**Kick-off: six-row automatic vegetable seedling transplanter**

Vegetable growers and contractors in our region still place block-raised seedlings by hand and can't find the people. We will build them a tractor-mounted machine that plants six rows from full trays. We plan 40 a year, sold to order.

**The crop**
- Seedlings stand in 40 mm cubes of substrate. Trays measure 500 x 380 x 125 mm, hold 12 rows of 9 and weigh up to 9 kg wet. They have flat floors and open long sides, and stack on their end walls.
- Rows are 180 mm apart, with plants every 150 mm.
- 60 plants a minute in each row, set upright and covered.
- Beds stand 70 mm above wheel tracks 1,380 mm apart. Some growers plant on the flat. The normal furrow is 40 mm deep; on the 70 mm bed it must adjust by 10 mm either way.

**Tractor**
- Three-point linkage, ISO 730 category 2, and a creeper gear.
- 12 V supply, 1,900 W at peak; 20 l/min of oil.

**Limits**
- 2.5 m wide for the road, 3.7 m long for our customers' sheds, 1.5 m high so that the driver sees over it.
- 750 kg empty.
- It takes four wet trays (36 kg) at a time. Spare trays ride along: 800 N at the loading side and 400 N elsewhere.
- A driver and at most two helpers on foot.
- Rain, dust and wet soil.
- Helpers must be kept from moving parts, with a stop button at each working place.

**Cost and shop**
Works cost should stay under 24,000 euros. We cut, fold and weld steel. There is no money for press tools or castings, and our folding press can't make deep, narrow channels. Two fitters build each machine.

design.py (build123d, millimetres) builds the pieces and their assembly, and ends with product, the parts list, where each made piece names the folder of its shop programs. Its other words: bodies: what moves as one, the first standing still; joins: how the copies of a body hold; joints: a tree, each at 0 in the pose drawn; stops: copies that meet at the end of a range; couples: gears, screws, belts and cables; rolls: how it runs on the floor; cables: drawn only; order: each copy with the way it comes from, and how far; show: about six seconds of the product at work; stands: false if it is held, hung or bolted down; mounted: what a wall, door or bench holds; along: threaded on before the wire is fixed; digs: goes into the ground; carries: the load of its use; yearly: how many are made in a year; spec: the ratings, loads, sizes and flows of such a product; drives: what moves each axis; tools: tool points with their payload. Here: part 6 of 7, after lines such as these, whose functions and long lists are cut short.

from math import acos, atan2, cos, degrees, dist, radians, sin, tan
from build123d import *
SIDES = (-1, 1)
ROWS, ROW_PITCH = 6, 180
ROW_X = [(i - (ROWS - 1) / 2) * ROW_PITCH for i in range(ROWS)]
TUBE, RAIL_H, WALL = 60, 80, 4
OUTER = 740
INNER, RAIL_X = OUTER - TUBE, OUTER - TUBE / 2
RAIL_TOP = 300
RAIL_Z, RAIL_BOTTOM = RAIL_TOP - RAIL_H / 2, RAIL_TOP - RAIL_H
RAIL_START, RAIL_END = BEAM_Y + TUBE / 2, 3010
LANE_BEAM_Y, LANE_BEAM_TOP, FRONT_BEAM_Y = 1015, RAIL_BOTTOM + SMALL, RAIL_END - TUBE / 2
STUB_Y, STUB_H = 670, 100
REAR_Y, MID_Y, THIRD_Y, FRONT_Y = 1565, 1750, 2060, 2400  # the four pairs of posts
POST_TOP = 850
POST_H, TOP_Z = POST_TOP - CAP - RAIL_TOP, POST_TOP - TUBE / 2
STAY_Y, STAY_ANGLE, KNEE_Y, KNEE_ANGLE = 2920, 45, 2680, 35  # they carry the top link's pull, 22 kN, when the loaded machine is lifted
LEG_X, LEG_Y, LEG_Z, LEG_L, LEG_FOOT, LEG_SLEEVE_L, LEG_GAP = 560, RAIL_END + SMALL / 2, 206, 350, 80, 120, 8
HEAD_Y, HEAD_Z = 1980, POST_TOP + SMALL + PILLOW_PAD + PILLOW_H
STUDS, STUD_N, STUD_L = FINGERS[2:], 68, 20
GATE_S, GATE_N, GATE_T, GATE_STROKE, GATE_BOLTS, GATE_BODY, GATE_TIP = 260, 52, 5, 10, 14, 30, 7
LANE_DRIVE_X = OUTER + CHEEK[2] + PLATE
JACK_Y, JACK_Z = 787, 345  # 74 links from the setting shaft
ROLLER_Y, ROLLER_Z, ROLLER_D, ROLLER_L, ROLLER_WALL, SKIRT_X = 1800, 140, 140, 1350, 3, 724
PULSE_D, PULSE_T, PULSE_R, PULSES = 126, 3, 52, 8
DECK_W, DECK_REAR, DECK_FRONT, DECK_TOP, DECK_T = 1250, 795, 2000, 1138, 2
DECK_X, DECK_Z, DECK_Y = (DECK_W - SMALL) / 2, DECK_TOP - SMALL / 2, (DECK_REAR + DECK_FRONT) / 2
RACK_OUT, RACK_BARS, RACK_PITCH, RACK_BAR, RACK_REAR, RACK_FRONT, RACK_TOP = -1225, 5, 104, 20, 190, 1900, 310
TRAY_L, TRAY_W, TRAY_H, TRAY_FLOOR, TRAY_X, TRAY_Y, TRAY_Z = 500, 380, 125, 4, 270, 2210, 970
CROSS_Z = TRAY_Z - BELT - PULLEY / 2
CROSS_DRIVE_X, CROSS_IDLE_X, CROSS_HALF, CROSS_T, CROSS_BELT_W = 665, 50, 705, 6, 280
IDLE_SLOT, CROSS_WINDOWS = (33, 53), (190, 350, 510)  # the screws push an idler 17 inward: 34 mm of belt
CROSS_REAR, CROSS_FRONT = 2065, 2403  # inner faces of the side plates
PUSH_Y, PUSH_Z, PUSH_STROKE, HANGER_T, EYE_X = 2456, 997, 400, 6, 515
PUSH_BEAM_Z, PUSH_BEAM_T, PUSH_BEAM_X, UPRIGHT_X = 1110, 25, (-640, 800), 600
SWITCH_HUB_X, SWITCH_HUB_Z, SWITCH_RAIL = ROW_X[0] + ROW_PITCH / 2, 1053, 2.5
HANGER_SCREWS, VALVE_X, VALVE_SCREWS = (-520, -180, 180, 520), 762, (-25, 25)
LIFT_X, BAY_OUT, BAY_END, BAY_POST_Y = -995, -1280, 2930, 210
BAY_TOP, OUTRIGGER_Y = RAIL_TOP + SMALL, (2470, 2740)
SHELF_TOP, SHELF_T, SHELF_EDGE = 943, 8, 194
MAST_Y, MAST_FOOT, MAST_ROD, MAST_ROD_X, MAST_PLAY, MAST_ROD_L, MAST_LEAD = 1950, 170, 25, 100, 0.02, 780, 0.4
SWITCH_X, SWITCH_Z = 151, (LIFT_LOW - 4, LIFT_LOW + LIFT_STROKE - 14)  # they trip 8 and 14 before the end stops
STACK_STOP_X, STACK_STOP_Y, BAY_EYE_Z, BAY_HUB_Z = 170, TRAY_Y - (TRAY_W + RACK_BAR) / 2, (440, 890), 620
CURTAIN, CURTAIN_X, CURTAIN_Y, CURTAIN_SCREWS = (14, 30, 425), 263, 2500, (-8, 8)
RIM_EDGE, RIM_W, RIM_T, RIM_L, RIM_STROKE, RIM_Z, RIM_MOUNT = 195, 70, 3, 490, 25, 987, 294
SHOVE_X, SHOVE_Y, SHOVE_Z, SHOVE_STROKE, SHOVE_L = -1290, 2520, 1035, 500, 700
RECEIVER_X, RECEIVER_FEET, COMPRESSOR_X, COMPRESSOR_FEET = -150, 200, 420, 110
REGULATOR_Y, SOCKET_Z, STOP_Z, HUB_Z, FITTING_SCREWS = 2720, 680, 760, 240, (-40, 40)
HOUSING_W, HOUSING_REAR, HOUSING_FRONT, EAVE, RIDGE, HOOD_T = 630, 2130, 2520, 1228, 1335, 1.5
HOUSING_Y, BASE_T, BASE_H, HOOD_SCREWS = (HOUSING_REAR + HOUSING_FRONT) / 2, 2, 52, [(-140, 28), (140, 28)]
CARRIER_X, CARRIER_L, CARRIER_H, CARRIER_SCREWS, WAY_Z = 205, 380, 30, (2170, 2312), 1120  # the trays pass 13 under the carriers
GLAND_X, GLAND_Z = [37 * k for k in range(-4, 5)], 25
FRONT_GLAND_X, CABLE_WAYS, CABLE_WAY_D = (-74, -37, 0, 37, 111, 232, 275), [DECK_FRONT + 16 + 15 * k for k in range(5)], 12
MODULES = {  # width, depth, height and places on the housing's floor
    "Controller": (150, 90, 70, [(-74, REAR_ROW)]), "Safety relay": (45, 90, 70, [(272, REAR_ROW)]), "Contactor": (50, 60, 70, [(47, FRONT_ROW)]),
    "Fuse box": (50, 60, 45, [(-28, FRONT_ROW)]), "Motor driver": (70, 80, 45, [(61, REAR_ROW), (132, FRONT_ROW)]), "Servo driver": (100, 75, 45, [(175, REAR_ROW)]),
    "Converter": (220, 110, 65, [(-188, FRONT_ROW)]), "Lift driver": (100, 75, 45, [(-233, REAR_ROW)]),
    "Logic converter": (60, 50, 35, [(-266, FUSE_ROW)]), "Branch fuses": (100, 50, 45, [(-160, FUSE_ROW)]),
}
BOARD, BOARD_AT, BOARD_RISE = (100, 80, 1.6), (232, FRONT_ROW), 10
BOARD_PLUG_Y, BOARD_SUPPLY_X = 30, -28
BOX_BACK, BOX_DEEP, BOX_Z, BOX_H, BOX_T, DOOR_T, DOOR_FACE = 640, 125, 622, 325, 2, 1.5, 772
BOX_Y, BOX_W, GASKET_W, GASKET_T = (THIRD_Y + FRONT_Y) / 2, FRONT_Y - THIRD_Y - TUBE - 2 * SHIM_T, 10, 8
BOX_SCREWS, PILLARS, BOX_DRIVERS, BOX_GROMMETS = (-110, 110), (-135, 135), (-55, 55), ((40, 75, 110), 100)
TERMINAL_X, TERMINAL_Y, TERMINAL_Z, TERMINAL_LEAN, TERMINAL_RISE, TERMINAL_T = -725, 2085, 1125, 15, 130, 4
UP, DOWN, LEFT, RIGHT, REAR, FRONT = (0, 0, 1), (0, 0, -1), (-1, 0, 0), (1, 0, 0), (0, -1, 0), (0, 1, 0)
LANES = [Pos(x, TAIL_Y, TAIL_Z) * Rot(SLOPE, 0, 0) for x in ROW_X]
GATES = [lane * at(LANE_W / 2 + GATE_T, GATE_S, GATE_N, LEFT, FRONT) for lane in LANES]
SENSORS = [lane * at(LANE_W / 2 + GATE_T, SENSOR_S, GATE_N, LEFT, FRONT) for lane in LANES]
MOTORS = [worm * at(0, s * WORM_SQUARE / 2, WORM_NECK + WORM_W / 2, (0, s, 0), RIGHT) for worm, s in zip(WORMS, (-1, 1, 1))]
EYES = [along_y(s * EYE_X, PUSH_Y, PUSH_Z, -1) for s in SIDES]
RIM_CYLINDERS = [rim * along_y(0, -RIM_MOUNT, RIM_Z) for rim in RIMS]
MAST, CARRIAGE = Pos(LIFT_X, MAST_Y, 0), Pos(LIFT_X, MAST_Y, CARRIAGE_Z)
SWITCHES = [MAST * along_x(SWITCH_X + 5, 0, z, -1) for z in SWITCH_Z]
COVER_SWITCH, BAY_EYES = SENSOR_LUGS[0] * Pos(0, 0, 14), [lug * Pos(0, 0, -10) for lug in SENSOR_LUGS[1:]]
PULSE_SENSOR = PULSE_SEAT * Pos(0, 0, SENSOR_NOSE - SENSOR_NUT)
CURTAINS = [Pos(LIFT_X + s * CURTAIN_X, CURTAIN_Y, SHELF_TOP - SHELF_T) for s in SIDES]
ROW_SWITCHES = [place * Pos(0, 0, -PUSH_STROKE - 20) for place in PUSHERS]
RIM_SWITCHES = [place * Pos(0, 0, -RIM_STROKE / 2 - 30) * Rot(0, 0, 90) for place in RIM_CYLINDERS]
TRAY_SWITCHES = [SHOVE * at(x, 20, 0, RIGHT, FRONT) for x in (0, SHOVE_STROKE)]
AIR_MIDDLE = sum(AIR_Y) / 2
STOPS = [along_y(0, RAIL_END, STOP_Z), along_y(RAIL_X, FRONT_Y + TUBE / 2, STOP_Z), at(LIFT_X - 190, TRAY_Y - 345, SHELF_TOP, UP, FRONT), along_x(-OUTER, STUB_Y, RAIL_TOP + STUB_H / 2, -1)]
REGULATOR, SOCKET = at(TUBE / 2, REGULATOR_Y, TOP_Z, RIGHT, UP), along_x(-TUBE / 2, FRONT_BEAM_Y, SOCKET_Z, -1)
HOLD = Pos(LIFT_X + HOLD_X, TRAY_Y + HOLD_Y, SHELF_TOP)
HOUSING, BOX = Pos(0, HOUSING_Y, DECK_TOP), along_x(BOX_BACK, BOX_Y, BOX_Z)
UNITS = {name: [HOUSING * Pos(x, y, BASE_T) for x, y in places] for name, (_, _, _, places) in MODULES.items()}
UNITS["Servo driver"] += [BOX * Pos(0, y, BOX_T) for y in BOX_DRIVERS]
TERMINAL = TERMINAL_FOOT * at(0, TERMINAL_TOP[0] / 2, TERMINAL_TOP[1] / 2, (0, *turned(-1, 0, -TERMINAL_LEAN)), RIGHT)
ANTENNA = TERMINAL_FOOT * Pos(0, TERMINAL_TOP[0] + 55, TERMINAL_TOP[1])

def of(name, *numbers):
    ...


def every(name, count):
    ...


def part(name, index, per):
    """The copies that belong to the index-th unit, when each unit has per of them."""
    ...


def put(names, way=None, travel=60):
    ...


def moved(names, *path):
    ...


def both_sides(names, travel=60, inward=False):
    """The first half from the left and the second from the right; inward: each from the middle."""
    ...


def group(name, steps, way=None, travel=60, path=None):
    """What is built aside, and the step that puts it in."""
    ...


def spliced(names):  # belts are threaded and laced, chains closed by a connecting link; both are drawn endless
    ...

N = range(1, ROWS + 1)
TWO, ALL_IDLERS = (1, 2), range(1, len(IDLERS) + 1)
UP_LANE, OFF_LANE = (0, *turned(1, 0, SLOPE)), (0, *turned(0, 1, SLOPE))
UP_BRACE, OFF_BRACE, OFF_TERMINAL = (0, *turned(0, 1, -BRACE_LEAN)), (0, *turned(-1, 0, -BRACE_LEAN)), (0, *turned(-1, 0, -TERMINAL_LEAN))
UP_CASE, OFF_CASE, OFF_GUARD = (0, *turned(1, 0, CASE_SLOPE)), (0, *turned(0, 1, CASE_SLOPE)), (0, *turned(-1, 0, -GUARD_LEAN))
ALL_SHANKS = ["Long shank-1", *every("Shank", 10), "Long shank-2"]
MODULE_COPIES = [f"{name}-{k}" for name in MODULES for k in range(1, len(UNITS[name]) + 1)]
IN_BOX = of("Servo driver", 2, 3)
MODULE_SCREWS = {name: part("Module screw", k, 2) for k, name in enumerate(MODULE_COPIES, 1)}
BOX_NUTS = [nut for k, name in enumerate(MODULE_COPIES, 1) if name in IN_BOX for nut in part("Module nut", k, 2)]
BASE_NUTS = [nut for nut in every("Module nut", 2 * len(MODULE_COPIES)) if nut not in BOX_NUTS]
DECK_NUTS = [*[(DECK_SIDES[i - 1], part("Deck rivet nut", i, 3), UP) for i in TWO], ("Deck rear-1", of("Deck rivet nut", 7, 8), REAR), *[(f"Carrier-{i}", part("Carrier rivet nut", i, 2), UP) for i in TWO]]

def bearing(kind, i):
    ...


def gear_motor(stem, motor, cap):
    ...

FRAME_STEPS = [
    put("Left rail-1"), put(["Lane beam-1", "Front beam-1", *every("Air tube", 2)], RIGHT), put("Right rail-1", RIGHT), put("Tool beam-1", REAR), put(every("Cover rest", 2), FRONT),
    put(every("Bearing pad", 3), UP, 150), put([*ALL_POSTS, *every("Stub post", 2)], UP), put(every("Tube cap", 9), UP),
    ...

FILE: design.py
def idler_steps(i, way, travel):
    left, right = [[f"Idler bearing outer-{k}", f"Idler bearing inner-{k}"] for k in (2 * i - 1, 2 * i)]
    return [*group(f"idler {i}", [put(f"Idler-{i}"), put(left, LEFT), put(f"Idler axle-{i}", RIGHT), put(right, RIGHT)], way, travel), *both_sides(part("Idler bolt", i, 2), 20)]


def lane_steps(i):
    """A lane, built on the bench and hung in the frame."""
    under = [-v for v in OFF_LANE]
    guides = [step for k, guide, rod, inside, aside in ((2 * i, "Lane guide", "Top rod", LEFT, -21), (2 * i - 1, "Left lane guide", "Left top rod", RIGHT, 1))
              for step in group(f"guide {k}", [put(f"{guide}-{i}"), put(part("Guide stud", k, len(STUDS)), inside), put(f"{rod}-{i}", inside)], path=[[aside, 0, 0], [100 * v for v in OFF_LANE]])]
    return group(f"lane {i}", [
        put(f"Lane channel-{i}"), put(part("Guide nut", i, 6), under, 80), put(part("Tail plate", i, 2), under, 80), put(f"Lane foot-{i}", DOWN), put(f"Gate plate-{i}", RIGHT), put(f"Lane collar-{i}", LEFT),
        *idler_steps(i, [-v for v in UP_LANE], 100),
        put([f"Gate cylinder-{i}", f"Gate rod-{i}"], RIGHT), put(part("Gate screw", i, 2), RIGHT), put(f"Gate pad-{i}", LEFT, 20), put(f"Pad screw-{i}", LEFT, 20), put(f"Gate cushion-{i}", LEFT, 20),
        put(f"Block sensor-{i}", RIGHT), put(f"Sensor nut-{i}", LEFT, 25), put(f"Sensor nut-{ROWS + i}", RIGHT, 40),
        *guides, put(part("Guide screw", i, 6), OFF_LANE),
    ], path=[[90 * v for v in OFF_LANE], [600 * v for v in UP_LANE], [0, 0, 900]])


def row_steps(i):
    shoe = [put(f"Shoe sole-{i}"), put(f"Left shoe cheek-{i}", LEFT), put(f"Right shoe cheek-{i}", RIGHT), *both_sides(part("Shoe nose", i, 2)), put(f"Front clamp-{i}", UP)]
    blades = [step for k in (2 * i - 1, 2 * i) for step in group(f"blade {k}", [put(ALL_SHANKS[k - 1]), put(f"Covering blade-{k}", REAR)], DOWN, 260)]
    clamp = [put(f"Rear clamp-{i}"), *both_sides(part("Sleeve", i, 2)), put(part("Sleeve nut", i, 4), REAR), put(f"Clamp hook-{i}", UP), put(f"Hook bolt-{i}", UP)]
    return [*group(f"shoe {i}", shoe, DOWN, 160), *group(f"clamp {i}", clamp, REAR), put(part("Clamp bolt", i, 4), REAR, 100), *blades, put(part("Shank bolt", i, 4), REAR)]


def mount_steps(i, inside):
    mount = [put(f"Fork mount-{i}"), put([f"Upper fork jaw-{i}", f"Lower fork jaw-{i}"], FRONT)]
    return [*group(f"fork mount {i}", mount, REAR, 150), put(f"Jaw packer-{i}", inside, 100), put(part("Fork bolt", i, 4), UP, 120)]


def wheel_steps(i, tyre, rim):
    bearings = [[f"Wheel bearing outer-{k}", f"Wheel bearing inner-{k}"] for k in (2 * i - 1, 2 * i)]
    wheel = [put([tyre, rim]), put(bearings[0], LEFT), put(f"Inner spacer-{i}", RIGHT, 100), put(bearings[1], RIGHT), put(f"Wheel axle-{i}", RIGHT, 200), *both_sides(part("Outer spacer", i, 2))]
    return [*group(f"fork {i}", [put(f"Fork crown-{i}"), put(part("Fork leg", i, 2), REAR)], REAR), put(part("Crown washer", i, 4), REAR), put(part("Crown bolt", i, 4), REAR),
            *group(f"wheel {i}", wheel, REAR, 300), *both_sides(part("Axle bolt", i, 2))]


def leg_steps(i, outside):
    return [*group(f"leg {i}", [put(f"Parking leg-{i}"), put(f"Leg foot-{i}", DOWN)], DOWN, LEG_L), put(f"Leg stop pin-{i}", outside), put(f"Leg pin-{i}", outside)]


def journal_steps(i, outside):
    inside = [-v for v in outside]
    return group(f"journal {i}", [put(f"Roller shaft-{i}"), put(f"Roller end-{i + 2}", inside), put(f"Roller end-{i}", outside)], outside, 150)


def spool_steps(i):
    """The foam is glued in after welding."""
    halves = part("Foam ring", i, 4)
    spool = [put(f"Disc hub-{i}"), *both_sides(part("Setting disc", i, 2)), put(halves[:2], UP, 130), put(halves[2:], DOWN, 130)]
    return [*group(f"spool {i}", spool, RIGHT, 1300), put(f"Hub pin-{i}", REAR, 140)]


def pulley_steps(numbers):
    return [step for i in numbers for step in (put(f"Pulley-{i}", RIGHT, 1500), put(f"Pulley set screw-{i}", UP))]


def insert_steps(kind, i, way, travel):
    return [put(bearing(kind, i), way, travel), put(f"{kind} set screw-{i}", UP, 30)]


def rim_steps(i, out):
    inward = [-v for v in out]
    return [
        *[put([f"Slide rail-{k}", f"Slide block-{k}"], UP) for k in (2 * i - 1, 2 * i)], put(part("Slide screw", i, 4), UP),
        put([f"Rim cylinder-{i}", f"Rim rod-{i}", f"Rim switch-{i}"], out), put(f"Rim nose nut-{i}", inward), put(f"Rim rod nut-{2 * i - 1}", inward),
        *group(f"rim bar {i}", [put(f"Rim bar-{i}"), put(f"Rim guide-{i}", UP)], inward, 100), put(part("Rim screw", i, 4), UP), put(f"Rim rod nut-{2 * i}", inward, 25),
    ]


def cross_steps(i, out):
    slack = [(IDLE_SLOT[0] - CROSS_IDLE_X) * v for v in out]
    return [
        put(part("Tension nut", i, 2), out), put(part("Tension screw", i, 2), out), moved([f"Idle spindle-{i}", f"Idle roller-{i}"], slack, (0, 0, 150)),
        put(f"Spindle bolt-{2 * i - 1}", REAR, 25), put(f"Spindle bolt-{2 * i}", FRONT),
        put(f"Cross roller-{i}", UP, 150), put([f"Cross servo-{i}", f"Servo shaft-{i}"], FRONT), put(part("Servo screw", i, 4), FRONT, 220), put(f"Roller set screw-{i}", UP),
        *insert_steps("Small", i, REAR, 30), put(part("Small bearing screw", i, 2), REAR, 25),
    ]


def deck_bolt_steps(k, head):
    nut = [-v for v in head]
    return [put(f"Deck washer-{2 * k - 1}", head, 20), put(f"Deck bolt-{k}", head, 85), put(f"Deck washer-{2 * k}", nut, 35), put(f"Deck nut-{k}", nut, 35)]


ORDER = [
    *FRAME_STEPS,
    *leg_steps(1, LEFT), *leg_steps(2, RIGHT), put("Pulse sensor-1", LEFT), put("Pulse sensor nut-1", RIGHT, 30), put("Pulse sensor nut-2", LEFT, 30),
    *group("levelling roller", [put("Roller tube-1"), *journal_steps(1, LEFT), *journal_steps(2, RIGHT), put("Pulse ring-1", LEFT), *insert_steps("Flange", 4, LEFT, 60), *insert_steps("Flange", 5, RIGHT, 60)], DOWN, 150),
    *[moved(f"Flange bolt-{k}", (26, 0, 0), (0, y, 0), (0, 0, -200)) for k, y in ((7, -100), (8, 100))], put(of("Flange bolt", 9, 10), LEFT, 26),
    put(every("Lift switch", 2), LEFT, 500), put(of("Switch nut", 1, 2), LEFT, 22), put(of("Switch nut", 3, 4), RIGHT, 35),
    put(["Lift jack-1", "Lift screw-1", "Lift nut-1"], REAR, 400), put(every("Jack bolt", 4), UP),
    *group("carriage", [put("Carriage-1"), put(every("Lift arm", 2), DOWN), put("Platform bar-1", UP), put(["Platform-1", *every("Platform wing", 2)], UP), put(every("Ball bush", 2), DOWN), put(every("Bush screw", 4), DOWN)],
           path=[[0, 700, 0], [0, 0, 500]]),
    put(every("Nut screw", 2), DOWN), put(every("Mast rod", 2), UP, 800), put(every("Mast screw", 2), DOWN),
    put(every("Bay eye", 2), FRONT), put(of("Bay eye nut", 1, 2), FRONT, 20), moved("Bay eye nut-3", (0, -45, 0), (400, 0, 0)), moved("Bay eye nut-4", (0, -45, 0), (0, 0, -200), (400, 0, 0)),
    put("Sensor hub-2", RIGHT), put(of("Fitting screw", 15, 16), RIGHT),
    put(every("Light curtain", 2), FRONT), put(every("Curtain screw", 4), UP),
    *group("infeed shaft", [put("Infeed shaft-1"), *insert_steps("Pillow", 4, LEFT, 60), *pulley_steps((7, 8)), *insert_steps("Pillow", 5, RIGHT, 250), put("Key-3", UP)], UP, 800),
    put(of("Pillow washer", 7, 8, 9, 10), UP), put(of("Pillow bolt", 7, 8, 9, 10), UP),
    put("Bobbin-1", UP), *group("infeed drive", [put(gear_motor("Infeed", "Infeed motor", "Infeed motor cap")), put("Infeed plate-1", LEFT), put(of("Gearbox screw", 5, 6, 7, 8), LEFT)], RIGHT, 120),
    put("Bobbin bolt-1", UP), put("Output set screw-3", FRONT, 30),
    put(["Receiver-1", "Compressor-1"], UP, 200), put(every("Air bolt", 8), UP, 260),
    *idler_steps(7, DOWN, 70), *idler_steps(8, DOWN, 70), *spliced(every("Infeed belt", 2)),
    *rim_steps(1, REAR), *rim_steps(2, FRONT), put("Tray-2", UP, 300),
    put(["Tray cylinder-1", "Tray cylinder slide-1", *every("Tray switch", 2)], UP, 100), put(every("Stand screw", 4), FRONT), put("Paddle-1", UP), put(every("Paddle screw", 2), UP),
    *cross_steps(1, LEFT), *cross_steps(2, RIGHT), *spliced(every("Cross belt", 2)),
    put("Sensor hub-1", REAR), put(of("Fitting screw", 13, 14), REAR),
    *group("head shaft", [put("Head shaft-1"), *insert_steps("Pillow", 1, LEFT, 60), *pulley_steps((1, 2, 3)), *insert_steps("Pillow", 2, RIGHT, 800), *pulley_steps((4, 5, 6)), *insert_steps("Pillow", 3, RIGHT, 120),
                          put("Driven sprocket-1", RIGHT), put("Spring pin-1", REAR)], path=[[0, -12, 0], [0, 0, 400]]),
    *both_sides(of("Pillow washer", 2, 6), 50, inward=True), put(of("Pillow washer", 1, 3, 4, 5), UP, 30), put(every("Pillow bolt", 6), UP, 32),
    *[step for i in N for step in lane_steps(i)], put(every("Foot bolt", 2 * ROWS), UP), *group("lane bar", [put("Lane bar-1"), *both_sides(every("Tube plug", 2))], LEFT, 1550), put(every("Bar bolt", 2), REAR),
    put(every("Collar set screw", ROWS), OFF_LANE, 30), *spliced(every("Lane belt", ROWS)),
    put(every("Buffer", 2), UP), *mount_steps(1, RIGHT), *mount_steps(2, LEFT),
    *[step for i in N for step in row_steps(i)], put(["Left grip-1", "Right grip-1"], UP, 100),
    *wheel_steps(1, "Block tyre-1", "Black rim-1"), *wheel_steps(2, "Rib tyre-1", "Red rim-1"),
    *group("setting shaft", [put("Setting shaft-1"), *[step for i in N for step in spool_steps(i)], put("Driven sprocket-2", RIGHT, 120), put("Spring pin-2", REAR), *insert_steps("Flange", 1, LEFT, 60), *insert_steps("Flange", 2, RIGHT, 60)],
           UP, 500),
    *both_sides(every("Flange bolt", 4), 25, inward=True), put(bearing("Flange", 3), LEFT), put(of("Flange bolt", 5, 6), LEFT),
    *group("setting drive", [put("Drive bracket-1"), put("Bracket lid-1", UP), put([*gear_motor("Setting", "Setting servo", "Setting encoder"), "Setting flange-1"], RIGHT), put(every("Gearbox screw", 4), LEFT),
                             *group("jackshaft", [put("Jackshaft-1"), put("Key-2", UP)], RIGHT, 400), put("Output set screw-2", FRONT)], RIGHT, 250),
    put(every("Bracket bolt", 4), RIGHT), put("Flange set screw-3", UP), put("Key-5", UP), put("Drive sprocket-2", LEFT, 40), put("Sprocket set screw-2", REAR, 30),
    *group("lane drive", [put(gear_motor("Lane", "Lane motor", "Lane motor cap")), *group("lane stub", [put("Lane stub-1"), put(of("Key", 1, 4), UP)], LEFT, 200), put("Output set screw-1", FRONT)], RIGHT, 100),
    put(every("Gearbox bolt", 4), LEFT, 30), put("Drive sprocket-1", LEFT, 40), put("Sprocket set screw-1", REAR), *spliced(["Lane chain-1", "Setting chain-1"]),
    *group("guard", [put("Guard band-1"), put("Guard side-1", RIGHT), put("Guard back-1", LEFT)], UP, 280), put(of("Guard screw", 1, 2), RIGHT), put(of("Guard screw", 3, 4), OFF_GUARD),
    *group("chain case", [put("Case side-1"), put(every("Lid nut", 2), RIGHT), put("Case band-1", RIGHT), put("Case back-1", RIGHT),
                          put("Chain slipper-1", OFF_CASE, 100), put("Slipper nut-1", OFF_CASE, 100), put("Slipper bolt-1", RIGHT)], [-v for v in OFF_CASE], 100), put(every("Case bolt", 2), DOWN, 30),
    moved("Case lid-1", [31 * v for v in OFF_CASE], (-60, 0, 0), [400 * v for v in UP_CASE], (0, 0, 400)), put(every("Lid screw", 2), LEFT, 20),
    put("Tail rest-1", REAR), put(every("Tail bolt", 2), REAR),
    *group("row pushers", [put("Pusher beam-1"), put("Pusher hanger-1", REAR), put(every("Hanger screw", 4), REAR), *[put([f"Row cylinder-{i}", f"Row rod-{i}", f"Row switch-{i}"], FRONT, 80) for i in N], put(every("Nose nut", ROWS), REAR),
                           put(every("Push plate", ROWS), REAR), put(every("Rod screw", ROWS), REAR), put(every("Tray sensor", 2), FRONT), put(of("Tray sensor nut", 1, 2), REAR), put(of("Tray sensor nut", 3, 4), FRONT),
                           put("Valve terminal-1", REAR), put(every("Valve screw", 2), REAR), put("Sensor hub-3", FRONT), put(of("Fitting screw", 17, 18), FRONT)], UP, 200),
    put(every("Upright bolt", 2), UP), put("Tray-1", UP, 200),
    *[put([f"Stop box-{i}", f"Stop button-{i}"], way) for i, way in enumerate((FRONT, FRONT, UP, LEFT), 1)], moved("Regulator-1", (15, 0, 0), (0, 0, -130), (400, 0, 0)), put("Supply socket-1", LEFT), put(["Button box-1", "Infeed button-1"], UP),
    put(every("Fitting screw", 4), FRONT), put(of("Fitting screw", 5, 6, 19, 20), UP), moved(of("Fitting screw", 9, 10), (30, 0, 0), (0, 0, 150)), put(of("Fitting screw", 7, 8), LEFT), put(of("Fitting screw", 11, 12), LEFT),
    *group("side box", [put("Side box-1"), put("Box roof-1", UP), put("Box floor-1", DOWN), put(BOX_NUTS, LEFT), put(every("Grommet", 3), DOWN), put([*IN_BOX, *every("Door pillar", 2)], RIGHT, 150), put([s for name in IN_BOX for s in MODULE_SCREWS[name]], RIGHT), put(of("Pillar screw", 1, 2), LEFT)], RIGHT, 200),
    put(of("Box bolt", 1, 2), FRONT, 25), put(of("Box bolt", 3, 4), REAR, 25), put(of("Shim", 11, 12, 13, 14), RIGHT),
    *group("door", [put("Box door-1"), put("Door gasket-1", LEFT)], RIGHT), put(of("Pillar screw", 3, 4), RIGHT),
    *group("deck", [put("Deck rear-1"), put("Left deck side-1", LEFT), put("Deck joist-1", RIGHT), put("Right deck side-1", RIGHT), put("Deck front-1", FRONT), put(every("Brace strut", 2), DOWN),
                    put([*every("Carrier", 2), "Terminal bracket-1"], FRONT), put(every("Gusset", 2), UP), *both_sides(every("Crush sleeve", 6)),
                    *[put(nuts, way, 20) for _, nuts, way in DECK_NUTS]], UP_BRACE, 400),
    *[step for k, out in enumerate((LEFT, RIGHT, RIGHT, RIGHT, LEFT, LEFT), 1) for step in deck_bolt_steps(k, out)], put(every("Shim", 8), OFF_BRACE), put(of("Shim", 9, 10), UP),
    *both_sides(every("Cable bush", 10), inward=True),
    *group("housing", [put("Housing base-1"), put([*every("Standoff", 4), *BASE_NUTS], DOWN), *both_sides(every("Hood nut", 4), 20, inward=True), put(every("Gland", 9), REAR), put(every("Gland nut", 9), FRONT),
                       put(of("Gland", *range(10, 17)), FRONT), put(of("Gland nut", *range(10, 17)), REAR), put("Valve board-1", UP), put(every("Board screw", 4), UP),
                       *[step for name in MODULE_COPIES if name not in IN_BOX for step in (put(name, UP, 100), put(MODULE_SCREWS[name], UP, 100))]], UP, 100),
    put(every("Housing screw", 4), UP, 100), *group("hood", [put("Hood-1"), *both_sides(every("Hood side", 2))], UP, 200), *both_sides(every("Hood screw", 4)),
    put("Terminal-1", OFF_TERMINAL), put(every("Terminal screw", 4), [-v for v in OFF_TERMINAL], 20), put("Antenna-1", UP), put("Antenna bolt-1", DOWN, 20),
    put("Deck sheet-1", UP), put(every("Deck screw", 6), UP), put("Sign-1", REAR), put(every("Sign screw", 2), REAR), put("Side panel-1", RIGHT), put(every("Panel screw", 4), RIGHT), put("Rail sign-1", RIGHT),
    put("Side guard-1", LEFT), put(every("Bay screw", 4), LEFT), put("Rear guard-1", REAR), put(of("Bay screw", 5, 6, 7, 8), REAR),
    put("Cover switch-1", UP), put("Cover switch nut-1", UP), put("Cover switch nut-2", DOWN, 30),
    *group("cover", [put("Cover-1"), *both_sides(every("Hinge boss", 2), inward=True), put(every("Handle plate", 2), REAR), put(every("Handle", 2), REAR), put("Cover sign-1", UP)], UP, 150), *both_sides(every("Pivot bolt", 2)), *both_sides(every("Cover stop", 2)),
    *group("rack", [put("Rack end-1"), put(every("Rack bar", RACK_BARS), FRONT), put(every("Rack arm", 3), DOWN), put(every("Rack flange", 3), RIGHT)], LEFT, 100), put(every("Rack bolt", 6), LEFT, 30),
]

# ---------------------------------------------------------------- cables and air tubes

WIRE_Z, FLOOR_Z, UNDER_Z = DECK_TOP + GLAND_Z, RAIL_TOP + 8, TOP_Z - 55  # levels: through the glands, along the rails, under the cross tubes
DROP_X, DROP_Y, FRONT_DROP_Y = INNER - 34, MID_Y + TUBE / 2 + 12, HOUSING_FRONT + 60  # where cables hang down: at the bar posts, before the housing
POST_FACE_Y, STRUT_X, HUB_Y = FRONT_Y + TUBE / 2 + 15, TUBE / 2 + 7, LANE_BEAM_Y - TUBE / 2 - 28
PORT_Y, PORT_Z, TWIN = PUSH_Y - 9, PUSH_BEAM_Z - 25, 2.2  # ports under the valve terminal; offset of two leads in one gland
BAY_HUB_X, SWITCH_HUB_Y, CROSSING_Y = LIFT_X + SWITCH_X + 33, PUSH_Y + 28, FRONT_DROP_Y + 20  # the hubs' faces; where leads cross above the row cylinders
TANK, BOARD_TOP = Pos(RECEIVER_X, AIR_MIDDLE, RAIL_TOP + 230), HOUSING * Pos(*BOARD_AT, BOARD_RISE + BOARD[2])


def lead(d, *corners, finish="black rubber"):
    """A cable on the frame; its corners are rounded at 3.6 diameters."""
    points = [Vector(corner) for corner in corners]
    runs = [(b - a).normalized() for a, b in zip(points, points[1:])]
    through = [(points[0], runs[0])]
    for p, a, b in zip(points[1:], runs, runs[1:]):
        back = 3.6 * d * tan(radians(a.get_angle(b)) / 2)
        through += [(p - a * back, a), (p + b * back, b)] if back > 0.1 else []
    return {"d": d, "finish": finish, "through": [["frame", [round(v, 2) for v in p], [round(v, 4) for v in way]] for p, way in [*through, (points[-1], runs[-1])]]}


def hose(d, *corners):
    return lead(d, *corners, finish="#20242a plastic")


def on(place, *point):
    return tuple((place * Pos(*point)).position)


def strip(name, x, side, k=0):
    """Out of the rear (-1) or front (1) terminal strip of a module in the housing."""
    _, depth, _, places = MODULES[name]
    return [(x, HOUSING_Y + places[k][1] + side * (depth / 2 + run), WIRE_Z) for run in (0, 14)]


def top_strip(name, k, dx, side):
    _, depth, height, _ = MODULES[name]
    return on(UNITS[name][k], dx, side * (depth / 2 - 7), height - 12)


def box_driver(k, u, v=0):
    return on(UNITS["Servo driver"][k], u, v, MODULES["Servo driver"][2])


def rear_gland(x, y, side):
    """Out through the rear gland at x, and down to the cable way at y in the left (-1) or right (1) carrier."""
    return [(x, HOUSING_REAR + 25, WIRE_Z), (x, y, WIRE_Z), (x + side * 22, y, WAY_Z)]


def front_gland(x, y=FRONT_DROP_Y):
    return [(x, HOUSING_FRONT - 25, WIRE_Z), (x, y, WIRE_Z)]


def down_post(x, y, z):
    """Along the deck's edge to the bar post, and down it."""
    return [(x, y, WAY_Z), (x, DROP_Y, WAY_Z), (x, DROP_Y, z)]


def link(d, level, start, end):
    """A wire that arches from one terminal in the housing to another."""
    return lead(d, start, *[(x, y, EAVE + level) for x, y, _ in (start, end)], end)


def from_box(end, grommet, z):
    """From a terminal in the side box down through a grommet."""
    x, y = BOX_BACK + BOX_GROMMETS[1], BOX_Y + grommet
    return [end, (x, end[1], end[2]), (x, y, BOX_Z - BOX_H / 2 + 40), (x, y, z)]


def from_valve(k, x):
    """From the k-th port on the valve terminal's front along the pusher beam to x."""
    column, row = k % 4, k // 4
    port, z, y, level = VALVE_X - 18 + 17 * column, PUSH_BEAM_Z + 45 + 14 * row, PUSH_Y + 56 + 7 * row, PUSH_BEAM_Z - 21 + 7 * column
    return [(port, PUSH_Y, z), (port, y, z), (port, y, level), (x, y, level)]


def supply_lead(start, gland, x, dz, finish):
    y = STAY_Y - 110 + dz / 2
    return lead(9, *start, *front_gland(gland), (x, FRONT_DROP_Y, PUSH_Z + 60), (x, FRONT_DROP_Y, TOP_Z + dz), (x, y, TOP_Z + dz), (x, y, SOCKET_Z + dz), on(SOCKET, 25, dz, -x - TUBE / 2), finish=finish)


def front_stop_lead(side, x, *way):
    inside, y = FRONT_GLAND_X[6] + 12.5 + side * 2.5, HOUSING_FRONT + 45
    return lead(4, *strip("Safety relay", inside - 6, 1), (inside, HOUSING_Y + 10, WIRE_Z), (inside, HOUSING_Y + 130, WIRE_Z), *front_gland(FRONT_GLAND_X[6] + side * TWIN, y),
                (x, y, PUSH_Z + 50), (x, y, way[0][2]), *way)


def rear_stop_lead(k, gland, way, x, *rest):
    y, start = HOUSING_REAR + 48 + 8 * k, 269 + 10 * k
    return lead(4, strip("Safety relay", start, -1)[0], *[(u, y, WIRE_Z + rise) for u, rise in ((start, 0), (240, 20), (gland + 32, 20), (gland, 0))], *rear_gland(gland, way, -1),
                *down_post(x, way, rest[0][2]), *rest)


def bay_lead(sensor, aside, socket_z, *way):
    """From a sensor's tail up or down to the hub in the tray bay."""
    tail = on(sensor, 0, 0, -32)
    *_, (x, y, _) = corners = [tail, on(sensor, 0, 0, -32 - aside), *way]
    return lead(4, *corners, (x, y, socket_z), (BAY_HUB_X, y, socket_z))


def row_switch_lead(i):
    (x, y, z), across = on(ROW_SWITCHES[i], 18, 0, 15), SWITCH_HUB_Y + 16
    socket, level = SWITCH_HUB_X + (32 - 7 * i if i else -25), SWITCH_HUB_Z - 21 + 4.5 * max(i - 1, 0)
    return lead(4, (x, y, z), (x, across, z), (x, across, level), (socket, across, level), (socket, SWITCH_HUB_Y, level))


def far_switch_lead(k, *start):
    """From a switch of the tray bay over the first row cylinder to the hub on the hanger."""
    socket, level = SWITCH_HUB_X - 25 + 7 * k, SWITCH_HUB_Z + 3 + 6 * k
    return lead(4, *start, (start[-1][0], CROSSING_Y, level), (socket, CROSSING_Y, level), (socket, SWITCH_HUB_Y, level))


def setting_lead(d, k, terminal, end):
    x, y = DROP_X + 12 + 10 * k, JACK_Y + 130 + 10 * k
    return lead(d, *strip("Servo driver", terminal, -1), *rear_gland(GLAND_X[7 + k], CABLE_WAYS[1 + k], 1), *down_post(x, CABLE_WAYS[1 + k], FLOOR_Z),
                (x, y, FLOOR_Z), (end[0] - 60, y, FLOOR_Z), (end[0], y, end[2]), end)


def sensor_lead(i):
    (x, y, z), socket, under = on(SENSORS[i], 0, 0, -32), 7 * i - 9, RAIL_BOTTOM - 15
    across = HUB_Y - 54 + 6 * (2 - i if i < 3 else i - 3)
    return lead(4, (x, y, z), (x + 18, y, z), *[(x + 18, across, under)] * (abs(x + 18 - socket) > 20), (socket, across, under), (socket, HUB_Y - 14, HUB_Z - 10), (socket, HUB_Y, HUB_Z - 10))


def cross_servo_lead(k, side):
    x, y, up, level = side * CROSS_DRIVE_X, POST_FACE_Y + 12, INNER - 4 - 10 * k, 432 - 12 * k
    grommet = BOX_GROMMETS[0][k] - 3
    return lead(7, *from_box(box_driver(k, 36), grommet, level), (up, BOX_Y + grommet + 40, level), (up, y, level), (up, y, UNDER_Z), *[(x, y, UNDER_Z)] * (side < 0),
                (x, CROSS_FRONT + 170, UNDER_Z), (x, CROSS_FRONT + 170, CROSS_Z - 30))


def tray_sensor_lead(i):
    (x, y, z), grommet, up, level, under = on(EYES[i], 0, 0, -32), BOX_GROMMETS[0][2 - i] + 4, INNER - 34 - 6 * i, 394 - 8 * i, UNDER_Z - 10 - 6 * i
    return lead(4, *from_box(box_driver(2 - i, 45, 8), grommet, level), (up, BOX_Y + grommet + 40, level), (up, POST_FACE_Y, level), (up, POST_FACE_Y, under), (x, POST_FACE_Y, under),
                (x, y + 18, TOP_Z), (x, y + 18, z), (x, y, z))


def row_tubes(i):
    x, cap, over, tail = ROW_X[i], PUSH_Z + 15.5, PUSH_Z + 42, PUSH_Y + PUSH_STROKE + 50
    near, far = from_valve(2 * i, x + 30), from_valve(2 * i + 1, x)
    return [hose(6, *near, (x, PUSH_Y + 10, over), (x, PUSH_Y + 10, cap)), hose(6, *far, (x, far[-1][1], over), (x, tail, over), (x, tail, cap))]


def gate_tube(i):
    port, riser, rail = VALVE_X - 30 + 7 * i, (OUTER + 3 + 4.5 * (i // 3), POST_FACE_Y - 10 + 4.5 * (i % 3)), INNER - 4
    y, z, tail = LANE_BEAM_Y - 40 - 5 * i, FLOOR_Z + 10 + 5 * i, on(GATES[i], 0, 0, -24)[0]
    return hose(4, (port, PORT_Y, PORT_Z), (port, PORT_Y, PORT_Z - 40), (*riser, PUSH_Z), (*riser, z), (rail, riser[1], z), (rail, y, z), (rail, y, RAIL_BOTTOM - 8), (tail, y, RAIL_BOTTOM - 8),
                on(LANES[i], tail - ROW_X[i], GATE_S, 0), on(LANES[i], tail - ROW_X[i], GATE_S, GATE_N - 14.5))


def rim_tubes(k):
    """Air to the rear port (0) shuts both rim bars, to the front port (1) opens them."""
    port, x, low, side, y = (-75, -10)[k], -EYE_X - 15 - 20 * k, UNDER_Z - 40 - 7 * k, LIFT_X + 215 - 7 * k, DROP_Y + 10 - 7 * k
    near, far = from_valve(14 + k, x), from_valve(k - 2, x - 10)
    return [hose(4, *near, *[(x, near[-1][1], RIM_Z + 50)] * k, (x, TRAY_Y + RIM_MOUNT - port, RIM_Z), on(RIM_CYLINDERS[1], 11, 0, port)),
            hose(4, *far, (x - 10, PUSH_Y + 100, PUSH_Z + 60), (x - 10, PUSH_Y + 100, low), (4 - INNER, FRONT_Y, low), (4 - INNER, y, low), (side, y, low), (side, y, RIM_Z),
                 (side, TRAY_Y - RIM_MOUNT + port, RIM_Z), on(RIM_CYLINDERS[0], -11, 0, port))]


def along_deck(way):
    """From a cable way in the right carrier back to the deck's edge, clear of the empty trays."""
    return [(CARRIER_X + 55, way, WAY_Z), (CARRIER_X + 130, way - 38, DECK_Z + 13), (DROP_X, way - 38, DECK_Z + 13)]


def tray_tube(k):
    x, y = SHOVE_X + SHOVE_L, SHOVE_Y + 9 * SIDES[k]
    return hose(6, *from_valve(12 + k, x + 25 + 10 * k), (x + 25 + 10 * k, y, SHOVE_Z), (x, y, SHOVE_Z))


# Supply: the tractor's 12 V, about 25 A at work and 130 A for a moment, comes by the fused socket on the hitch mast in leads of 25 mm2; its oil drives the compressor.
#   12 V, fuse 10 A: logic converter, 24 V 3 A, always on: controller, safety relay, terminal, satellite receiver, light curtain and all sensors.
#   12 V, fuse 150 A: converter, 24 V 80 A, through the contactor, whose coil the safety relay drives, to the branch fuses. The lift waits while the cross belts move, so the drivers' limits add up to 56 A at most:
#   15 A, lane motor (10 A peak), and 7.5 A, infeed motor (5 A): a brushless driver each, one cable each for phases and Hall sensors.
#   20 A, setting servo (20 A peak): servo driver in the housing, with a motor cable and an encoder cable.
#   30 A, cross servos (3 A each at work, limited to 10 A): two drivers in the side box, one hybrid cable each; the tray sensors go to their inputs, and one cable brings 24 V and CAN.
#   15 A, lift servo (11 A peak): lift driver, one hybrid cable for phases, encoder and brake.
#   3 A, valve board: fifteen coils (42 mA each) on one multicore cable, from 15 of the controller's 24 outputs.
#   Returns: each branch's minus goes to the bar beside the branch fuses, and a lead of 16 mm2 from there to the converter; the logic converter's minus goes to the converter's 12 V minus.
# Commands: one CAN line through all drivers.
# Inputs, 25 of 32, by three hubs: six block sensors; two lift switches, two bay eyes (stack at its stops, top tray at height), the infeed's button and the roller's pulse sensor;
#   the switches of the row cylinders (home), rim cylinders (open and shut) and tray cylinder (both ends); the safety relay's state. No axis starts until those that share its room are clear.
# Travel is counted at the roller, whose pulses end when the machine is lifted; the satellite receiver only logs the rows.
# Safety relay: four stop buttons, the cover switch in series with the rear one, and the light curtain, which is muted while the lift is down.
#   It drops the contactor; the lift's brake closes, the dump valve vents the cylinders, and the rim bars stay where they are.
# Air: compressor, receiver, regulator at 0.5 MPa, valve terminal, cylinders; regulator plates give row and tray pushers 0.25 MPa and the gates 0.2.
#   At 60 plants a minute in each row they take 78 l/min of the compressor's 200; the receiver's pilot valve unloads it.
#   The hot line from the compressor to the receiver is a steel-braided PTFE hose
# Cables and tubes are tied to the frame; ties and push-in fittings are left out
LANE_PLUG, INFEED_PLUG, VALVE_PLUG = on(MOTORS[0], 38, 0, 52), on(MOTORS[2], -38, 0, 52), (VALVE_X - 36, PUSH_Y, PUSH_BEAM_Z + 62)
BOX_FUSE, RIM_PLUGS = top_strip("Branch fuses", 0, 22, -1), [[on(switch, 13.5, 0, -z) for z in (15, 53.5)] for switch in RIM_SWITCHES]
LOGIC_MINUS, SUPPLY_MINUS = top_strip("Logic converter", 0, 2, 1), top_strip("Converter", 0, 82, 1)
CABLES = [
    # supply
    supply_lead(strip("Converter", -92, 1), FRONT_GLAND_X[0], -STRUT_X - 14, -12, "black rubber"),

    supply_lead(strip("Fuse box", FRONT_GLAND_X[1], 1), FRONT_GLAND_X[1], -STRUT_X - 3, 12, "red rubber"),
    # lane, infeed, setting and lift motors
    lead(7, *strip("Motor driver", GLAND_X[6], -1), *rear_gland(GLAND_X[6], CABLE_WAYS[3], 1), *along_deck(CABLE_WAYS[3]), (OUTER, HEAD_Y, DECK_Z + 13), (LANE_PLUG[0], HEAD_Y, DECK_Z + 13),
         (LANE_PLUG[0], HEAD_Y, LANE_PLUG[2]), LANE_PLUG),
    lead(7, *strip("Motor driver", FRONT_GLAND_X[4], 1, 1), *front_gland(FRONT_GLAND_X[4], FRONT_DROP_Y + 12),
         *[(x, FRONT_DROP_Y + 12, z) for x, z in ((STRUT_X + 8, PUSH_Z + 50), (STRUT_X + 8, UNDER_Z - 25), (INFEED_PLUG[0], UNDER_Z - 25), INFEED_PLUG[::2])], INFEED_PLUG),
    setting_lead(5, 0, 132, on(MOTORS[1], 37, 0, 120)), setting_lead(8, 1, 165, on(MOTORS[1], 36, 0, 87)),
    lead(7, *strip("Lift driver", -190, -1), *rear_gland(GLAND_X[0], CABLE_WAYS[0], -1), *down_post(-DROP_X, CABLE_WAYS[0], BAY_TOP - 10),
         (-DROP_X, MAST_Y + 40, BAY_TOP - 10), on(MAST, 230, 40, BAY_TOP - 10), on(MAST, 230, 160, MAST_FOOT + 45), on(MAST, 30, 160, MAST_FOOT + 45)),
    # side box and cross conveyor
    lead(8, BOX_FUSE, (*BOX_FUSE[:2], EAVE + 17), (13.5, HOUSING_Y + 10, EAVE + 17), (13.5, HOUSING_Y + 10, WIRE_Z), (13.5, HOUSING_REAR + 70, WIRE_Z),
         *rear_gland(GLAND_X[5], CABLE_WAYS[4], 1), *along_deck(CABLE_WAYS[4]), (OUTER, DECK_FRONT, DECK_Z + 13),
         (LANE_DRIVE_X + 20, DECK_FRONT, DECK_Z + 13), (LANE_DRIVE_X + 20, DECK_FRONT, POST_TOP), (OUTER + 8, THIRD_Y - 15, TOP_Z - 30), (OUTER + 8, THIRD_Y - 15, 410), *from_box(box_driver(1, -10), BOX_GROMMETS[0][0], 410)[::-1]),
    lead(6, box_driver(1, -30), *[on(UNITS["Servo driver"][k], -30, 0, 72) for k in TWO], box_driver(2, -30)),
    cross_servo_lead(1, 1), cross_servo_lead(2, -1), tray_sensor_lead(0), tray_sensor_lead(1),
    # block sensors and their hub
    *[sensor_lead(i) for i in range(ROWS)],
    lead(6, *strip("Controller", -12, -1), *rear_gland(GLAND_X[4], CABLE_WAYS[0], 1), *down_post(DROP_X, CABLE_WAYS[0], FLOOR_Z), (DROP_X, LANE_BEAM_Y + 125, FLOOR_Z), (DROP_X, LANE_BEAM_Y + 60, HUB_Z),
         *[(-12, y, HUB_Z + z) for y, z in ((LANE_BEAM_Y + 60, 0), (LANE_BEAM_Y + 60, 55), (HUB_Y - 26, 55), (HUB_Y - 26, 10), (HUB_Y, 10))]),
    # the tray bay's hub: lift switches, eyes, pulse sensor, the infeed's button and the rear rim cylinder's switch
    *[bay_lead(sensor, 20, BAY_HUB_Z + s * 20) for pair in (SWITCHES, BAY_EYES) for s, sensor in zip(SIDES, pair)],
    bay_lead(PULSE_SENSOR, 18, BAY_HUB_Z - 10, (-OUTER - 26, MAST_Y - 18, ROLLER_Z + PULSE_R)),
    lead(4, on(HOLD, 25, 20, 20), (-OUTER - 80, MAST_Y - 44, SHELF_TOP + 20), (-OUTER - 30, MAST_Y - 8, SHELF_TOP + 20), (-OUTER - 30, MAST_Y - 8, BAY_HUB_Z), (BAY_HUB_X, MAST_Y - 8, BAY_HUB_Z)),
    lead(4, *RIM_PLUGS[0], (-OUTER - 30, *RIM_PLUGS[0][1][1:]), *[(x, MAST_Y - 18, z) for x, z in ((-OUTER - 30, RIM_PLUGS[0][1][2]), (-OUTER - 30, BAY_HUB_Z + 10), (BAY_HUB_X, BAY_HUB_Z + 10))]),
    lead(4, *strip("Controller", GLAND_X[1] + TWIN, -1), *rear_gland(GLAND_X[1] + TWIN, CABLE_WAYS[1] - TWIN, -1), *down_post(-DROP_X - 10, CABLE_WAYS[1] - TWIN, BAY_HUB_Z),
         (-DROP_X - 10, MAST_Y + 15, BAY_HUB_Z), (BAY_HUB_X, MAST_Y + 15, BAY_HUB_Z)),
    # the hub on the hanger: switches of the row cylinders, the tray cylinder and the front rim cylinder
    *[row_switch_lead(i) for i in range(ROWS)], far_switch_lead(2, *RIM_PLUGS[1]),
    *[far_switch_lead(k, on(switch, 4.5, 0, 15), on(switch, 4.5, 0, 35)) for k, switch in enumerate(TRAY_SWITCHES[::-1])],
    lead(6, *strip("Controller", -12, 1), (4, HOUSING_Y + 20, WIRE_Z), (4, HOUSING_Y + 120, WIRE_Z), *front_gland(FRONT_GLAND_X[2], CROSSING_Y + 10),
         *[(x, y, SWITCH_HUB_Z + 15) for x, y in ((FRONT_GLAND_X[2], CROSSING_Y + 10), (SWITCH_HUB_X, CROSSING_Y + 10), (SWITCH_HUB_X, SWITCH_HUB_Y))]),
    # satellite receiver and terminal
    lead(4, *strip("Controller", GLAND_X[2] - TWIN, -1), *rear_gland(GLAND_X[2] - TWIN, CABLE_WAYS[4], -1), (TERMINAL_X + 72, CABLE_WAYS[4], WAY_Z), (TERMINAL_X + 72, ANTENNA.position.Y, WAY_Z),
         on(ANTENNA, 72, 0, TERMINAL_T + 7), on(ANTENNA, 55, 0, TERMINAL_T + 7)),
    lead(6, *strip("Controller", GLAND_X[3], -1), *rear_gland(GLAND_X[3], CABLE_WAYS[3], -1), (TERMINAL_X + 85, CABLE_WAYS[3], WAY_Z), (TERMINAL_X + 85, TERMINAL_Y + 50, WAY_Z),
         on(TERMINAL, 85, 0, -32), on(TERMINAL, 85, 0, TERMINAL_T)),
    # stop buttons on the hitch mast, the right post, the tray bay and the rear; cover switch and light curtain
    front_stop_lead(-1, 180, (0, FRONT_DROP_Y + 90, POST_TOP + 3), (0, STAY_Y - 105, POST_TOP + 3), (STRUT_X + 15, STAY_Y - 70, POST_TOP + 3), (STRUT_X + 15, STAY_Y - 70, STOP_Z - 20),
                    (STRUT_X + 15, RAIL_END + 25, STOP_Z - 20), on(STOPS[0], -25, -20, 25)),
    front_stop_lead(1, 492, (INNER - 70, POST_FACE_Y + 25, STOP_Z - 20), on(STOPS[1], 25, -20, 40)),
    rear_stop_lead(0, GLAND_X[2] + TWIN, CABLE_WAYS[2], -DROP_X - 28, (STOPS[2].position.X, DROP_Y, RIM_Z + 25), (STOPS[2].position.X, DROP_Y, SHELF_TOP + 25), on(STOPS[2], -25, 0, 25)),
    rear_stop_lead(1, GLAND_X[1] - TWIN, CABLE_WAYS[1] + TWIN, -DROP_X - 18, (-DROP_X - 18, STUB_Y + 55, FLOOR_Z), on(STOPS[3], -55, -15, 25), on(STOPS[3], -25, -15, 25)),
    lead(4, on(COVER_SWITCH, 0, 0, -32), on(COVER_SWITCH, 0, 0, -95), on(STOPS[3], 50, 15, 25), on(STOPS[3], 25, 15, 25)),
    lead(5, strip("Safety relay", 256, 1)[0], *[(x, HOUSING_Y + y, WIRE_Z) for x, y in ((256, -4), (84, -4), (84, 110), (FRONT_GLAND_X[3], 140))], *front_gland(FRONT_GLAND_X[3], CURTAIN_Y + 140),
         (FRONT_GLAND_X[3], CURTAIN_Y + 140, SHELF_TOP - SHELF_T - 55), on(CURTAINS[1], 0, 140, -55), on(CURTAINS[1], 0, CURTAIN[1] / 2, -55)),
    lead(4, *[on(CURTAINS[k], 0, y, -7) for k, y in ((0, CURTAIN[1] / 2), (0, 35), (1, 35), (1, CURTAIN[1] / 2))]),
    # valve coils
    lead(8, on(BOARD_TOP, 0, BOARD_PLUG_Y, 0), on(BOARD_TOP, 0, BOARD_PLUG_Y, 43), (BOARD_AT[0], HOUSING_FRONT - 55, WIRE_Z + 30), *front_gland(FRONT_GLAND_X[5]), (BOARD_AT[0] + 90, FRONT_DROP_Y - 36, PUSH_BEAM_Z),
         (VALVE_X - 90, FRONT_DROP_Y - 36, PUSH_BEAM_Z), (VALVE_PLUG[0], PUSH_Y + 45, VALVE_PLUG[2]), VALVE_PLUG),
    # inside the housing
    link(9, 2, top_strip("Fuse box", 0, -13, 1), top_strip("Converter", 0, 62, 1)),
    link(8, 5, top_strip("Converter", 0, 82, -1), top_strip("Contactor", 0, -13, -1)),
    link(8, 58, top_strip("Contactor", 0, -13, 1), top_strip("Branch fuses", 0, 22, 1)),
    link(8, 45, top_strip("Branch fuses", 0, -38, 1), top_strip("Converter", 0, 62, -1)),
    link(4, -12, top_strip("Fuse box", 0, -13, -1), top_strip("Logic converter", 0, 2, -1)),
    lead(4, LOGIC_MINUS, *[(x, y, EAVE - 18) for x, y in (LOGIC_MINUS[:2], (SUPPLY_MINUS[0], SUPPLY_MINUS[1] + 42), SUPPLY_MINUS[:2])], SUPPLY_MINUS),
    link(4, -4, top_strip("Logic converter", 0, -18, -1), top_strip("Controller", 0, -63, 1)),
    link(4, 23, top_strip("Controller", 0, 37, 1), top_strip("Safety relay", 0, -10, 1)),
    link(4, 11, top_strip("Safety relay", 0, 10, 1), top_strip("Contactor", 0, 7, 1)),
    link(6, 10, top_strip("Branch fuses", 0, -38, -1), top_strip("Lift driver", 0, 22, 1)),
    link(6, 29, top_strip("Branch fuses", 0, -18, -1), top_strip("Motor driver", 0, -3, 1)),
    link(7, 36, top_strip("Branch fuses", 0, 2, -1), top_strip("Servo driver", 0, -38, 1)),
    link(5, 50, top_strip("Branch fuses", 0, -18, 1), top_strip("Motor driver", 1, -3, 1)),
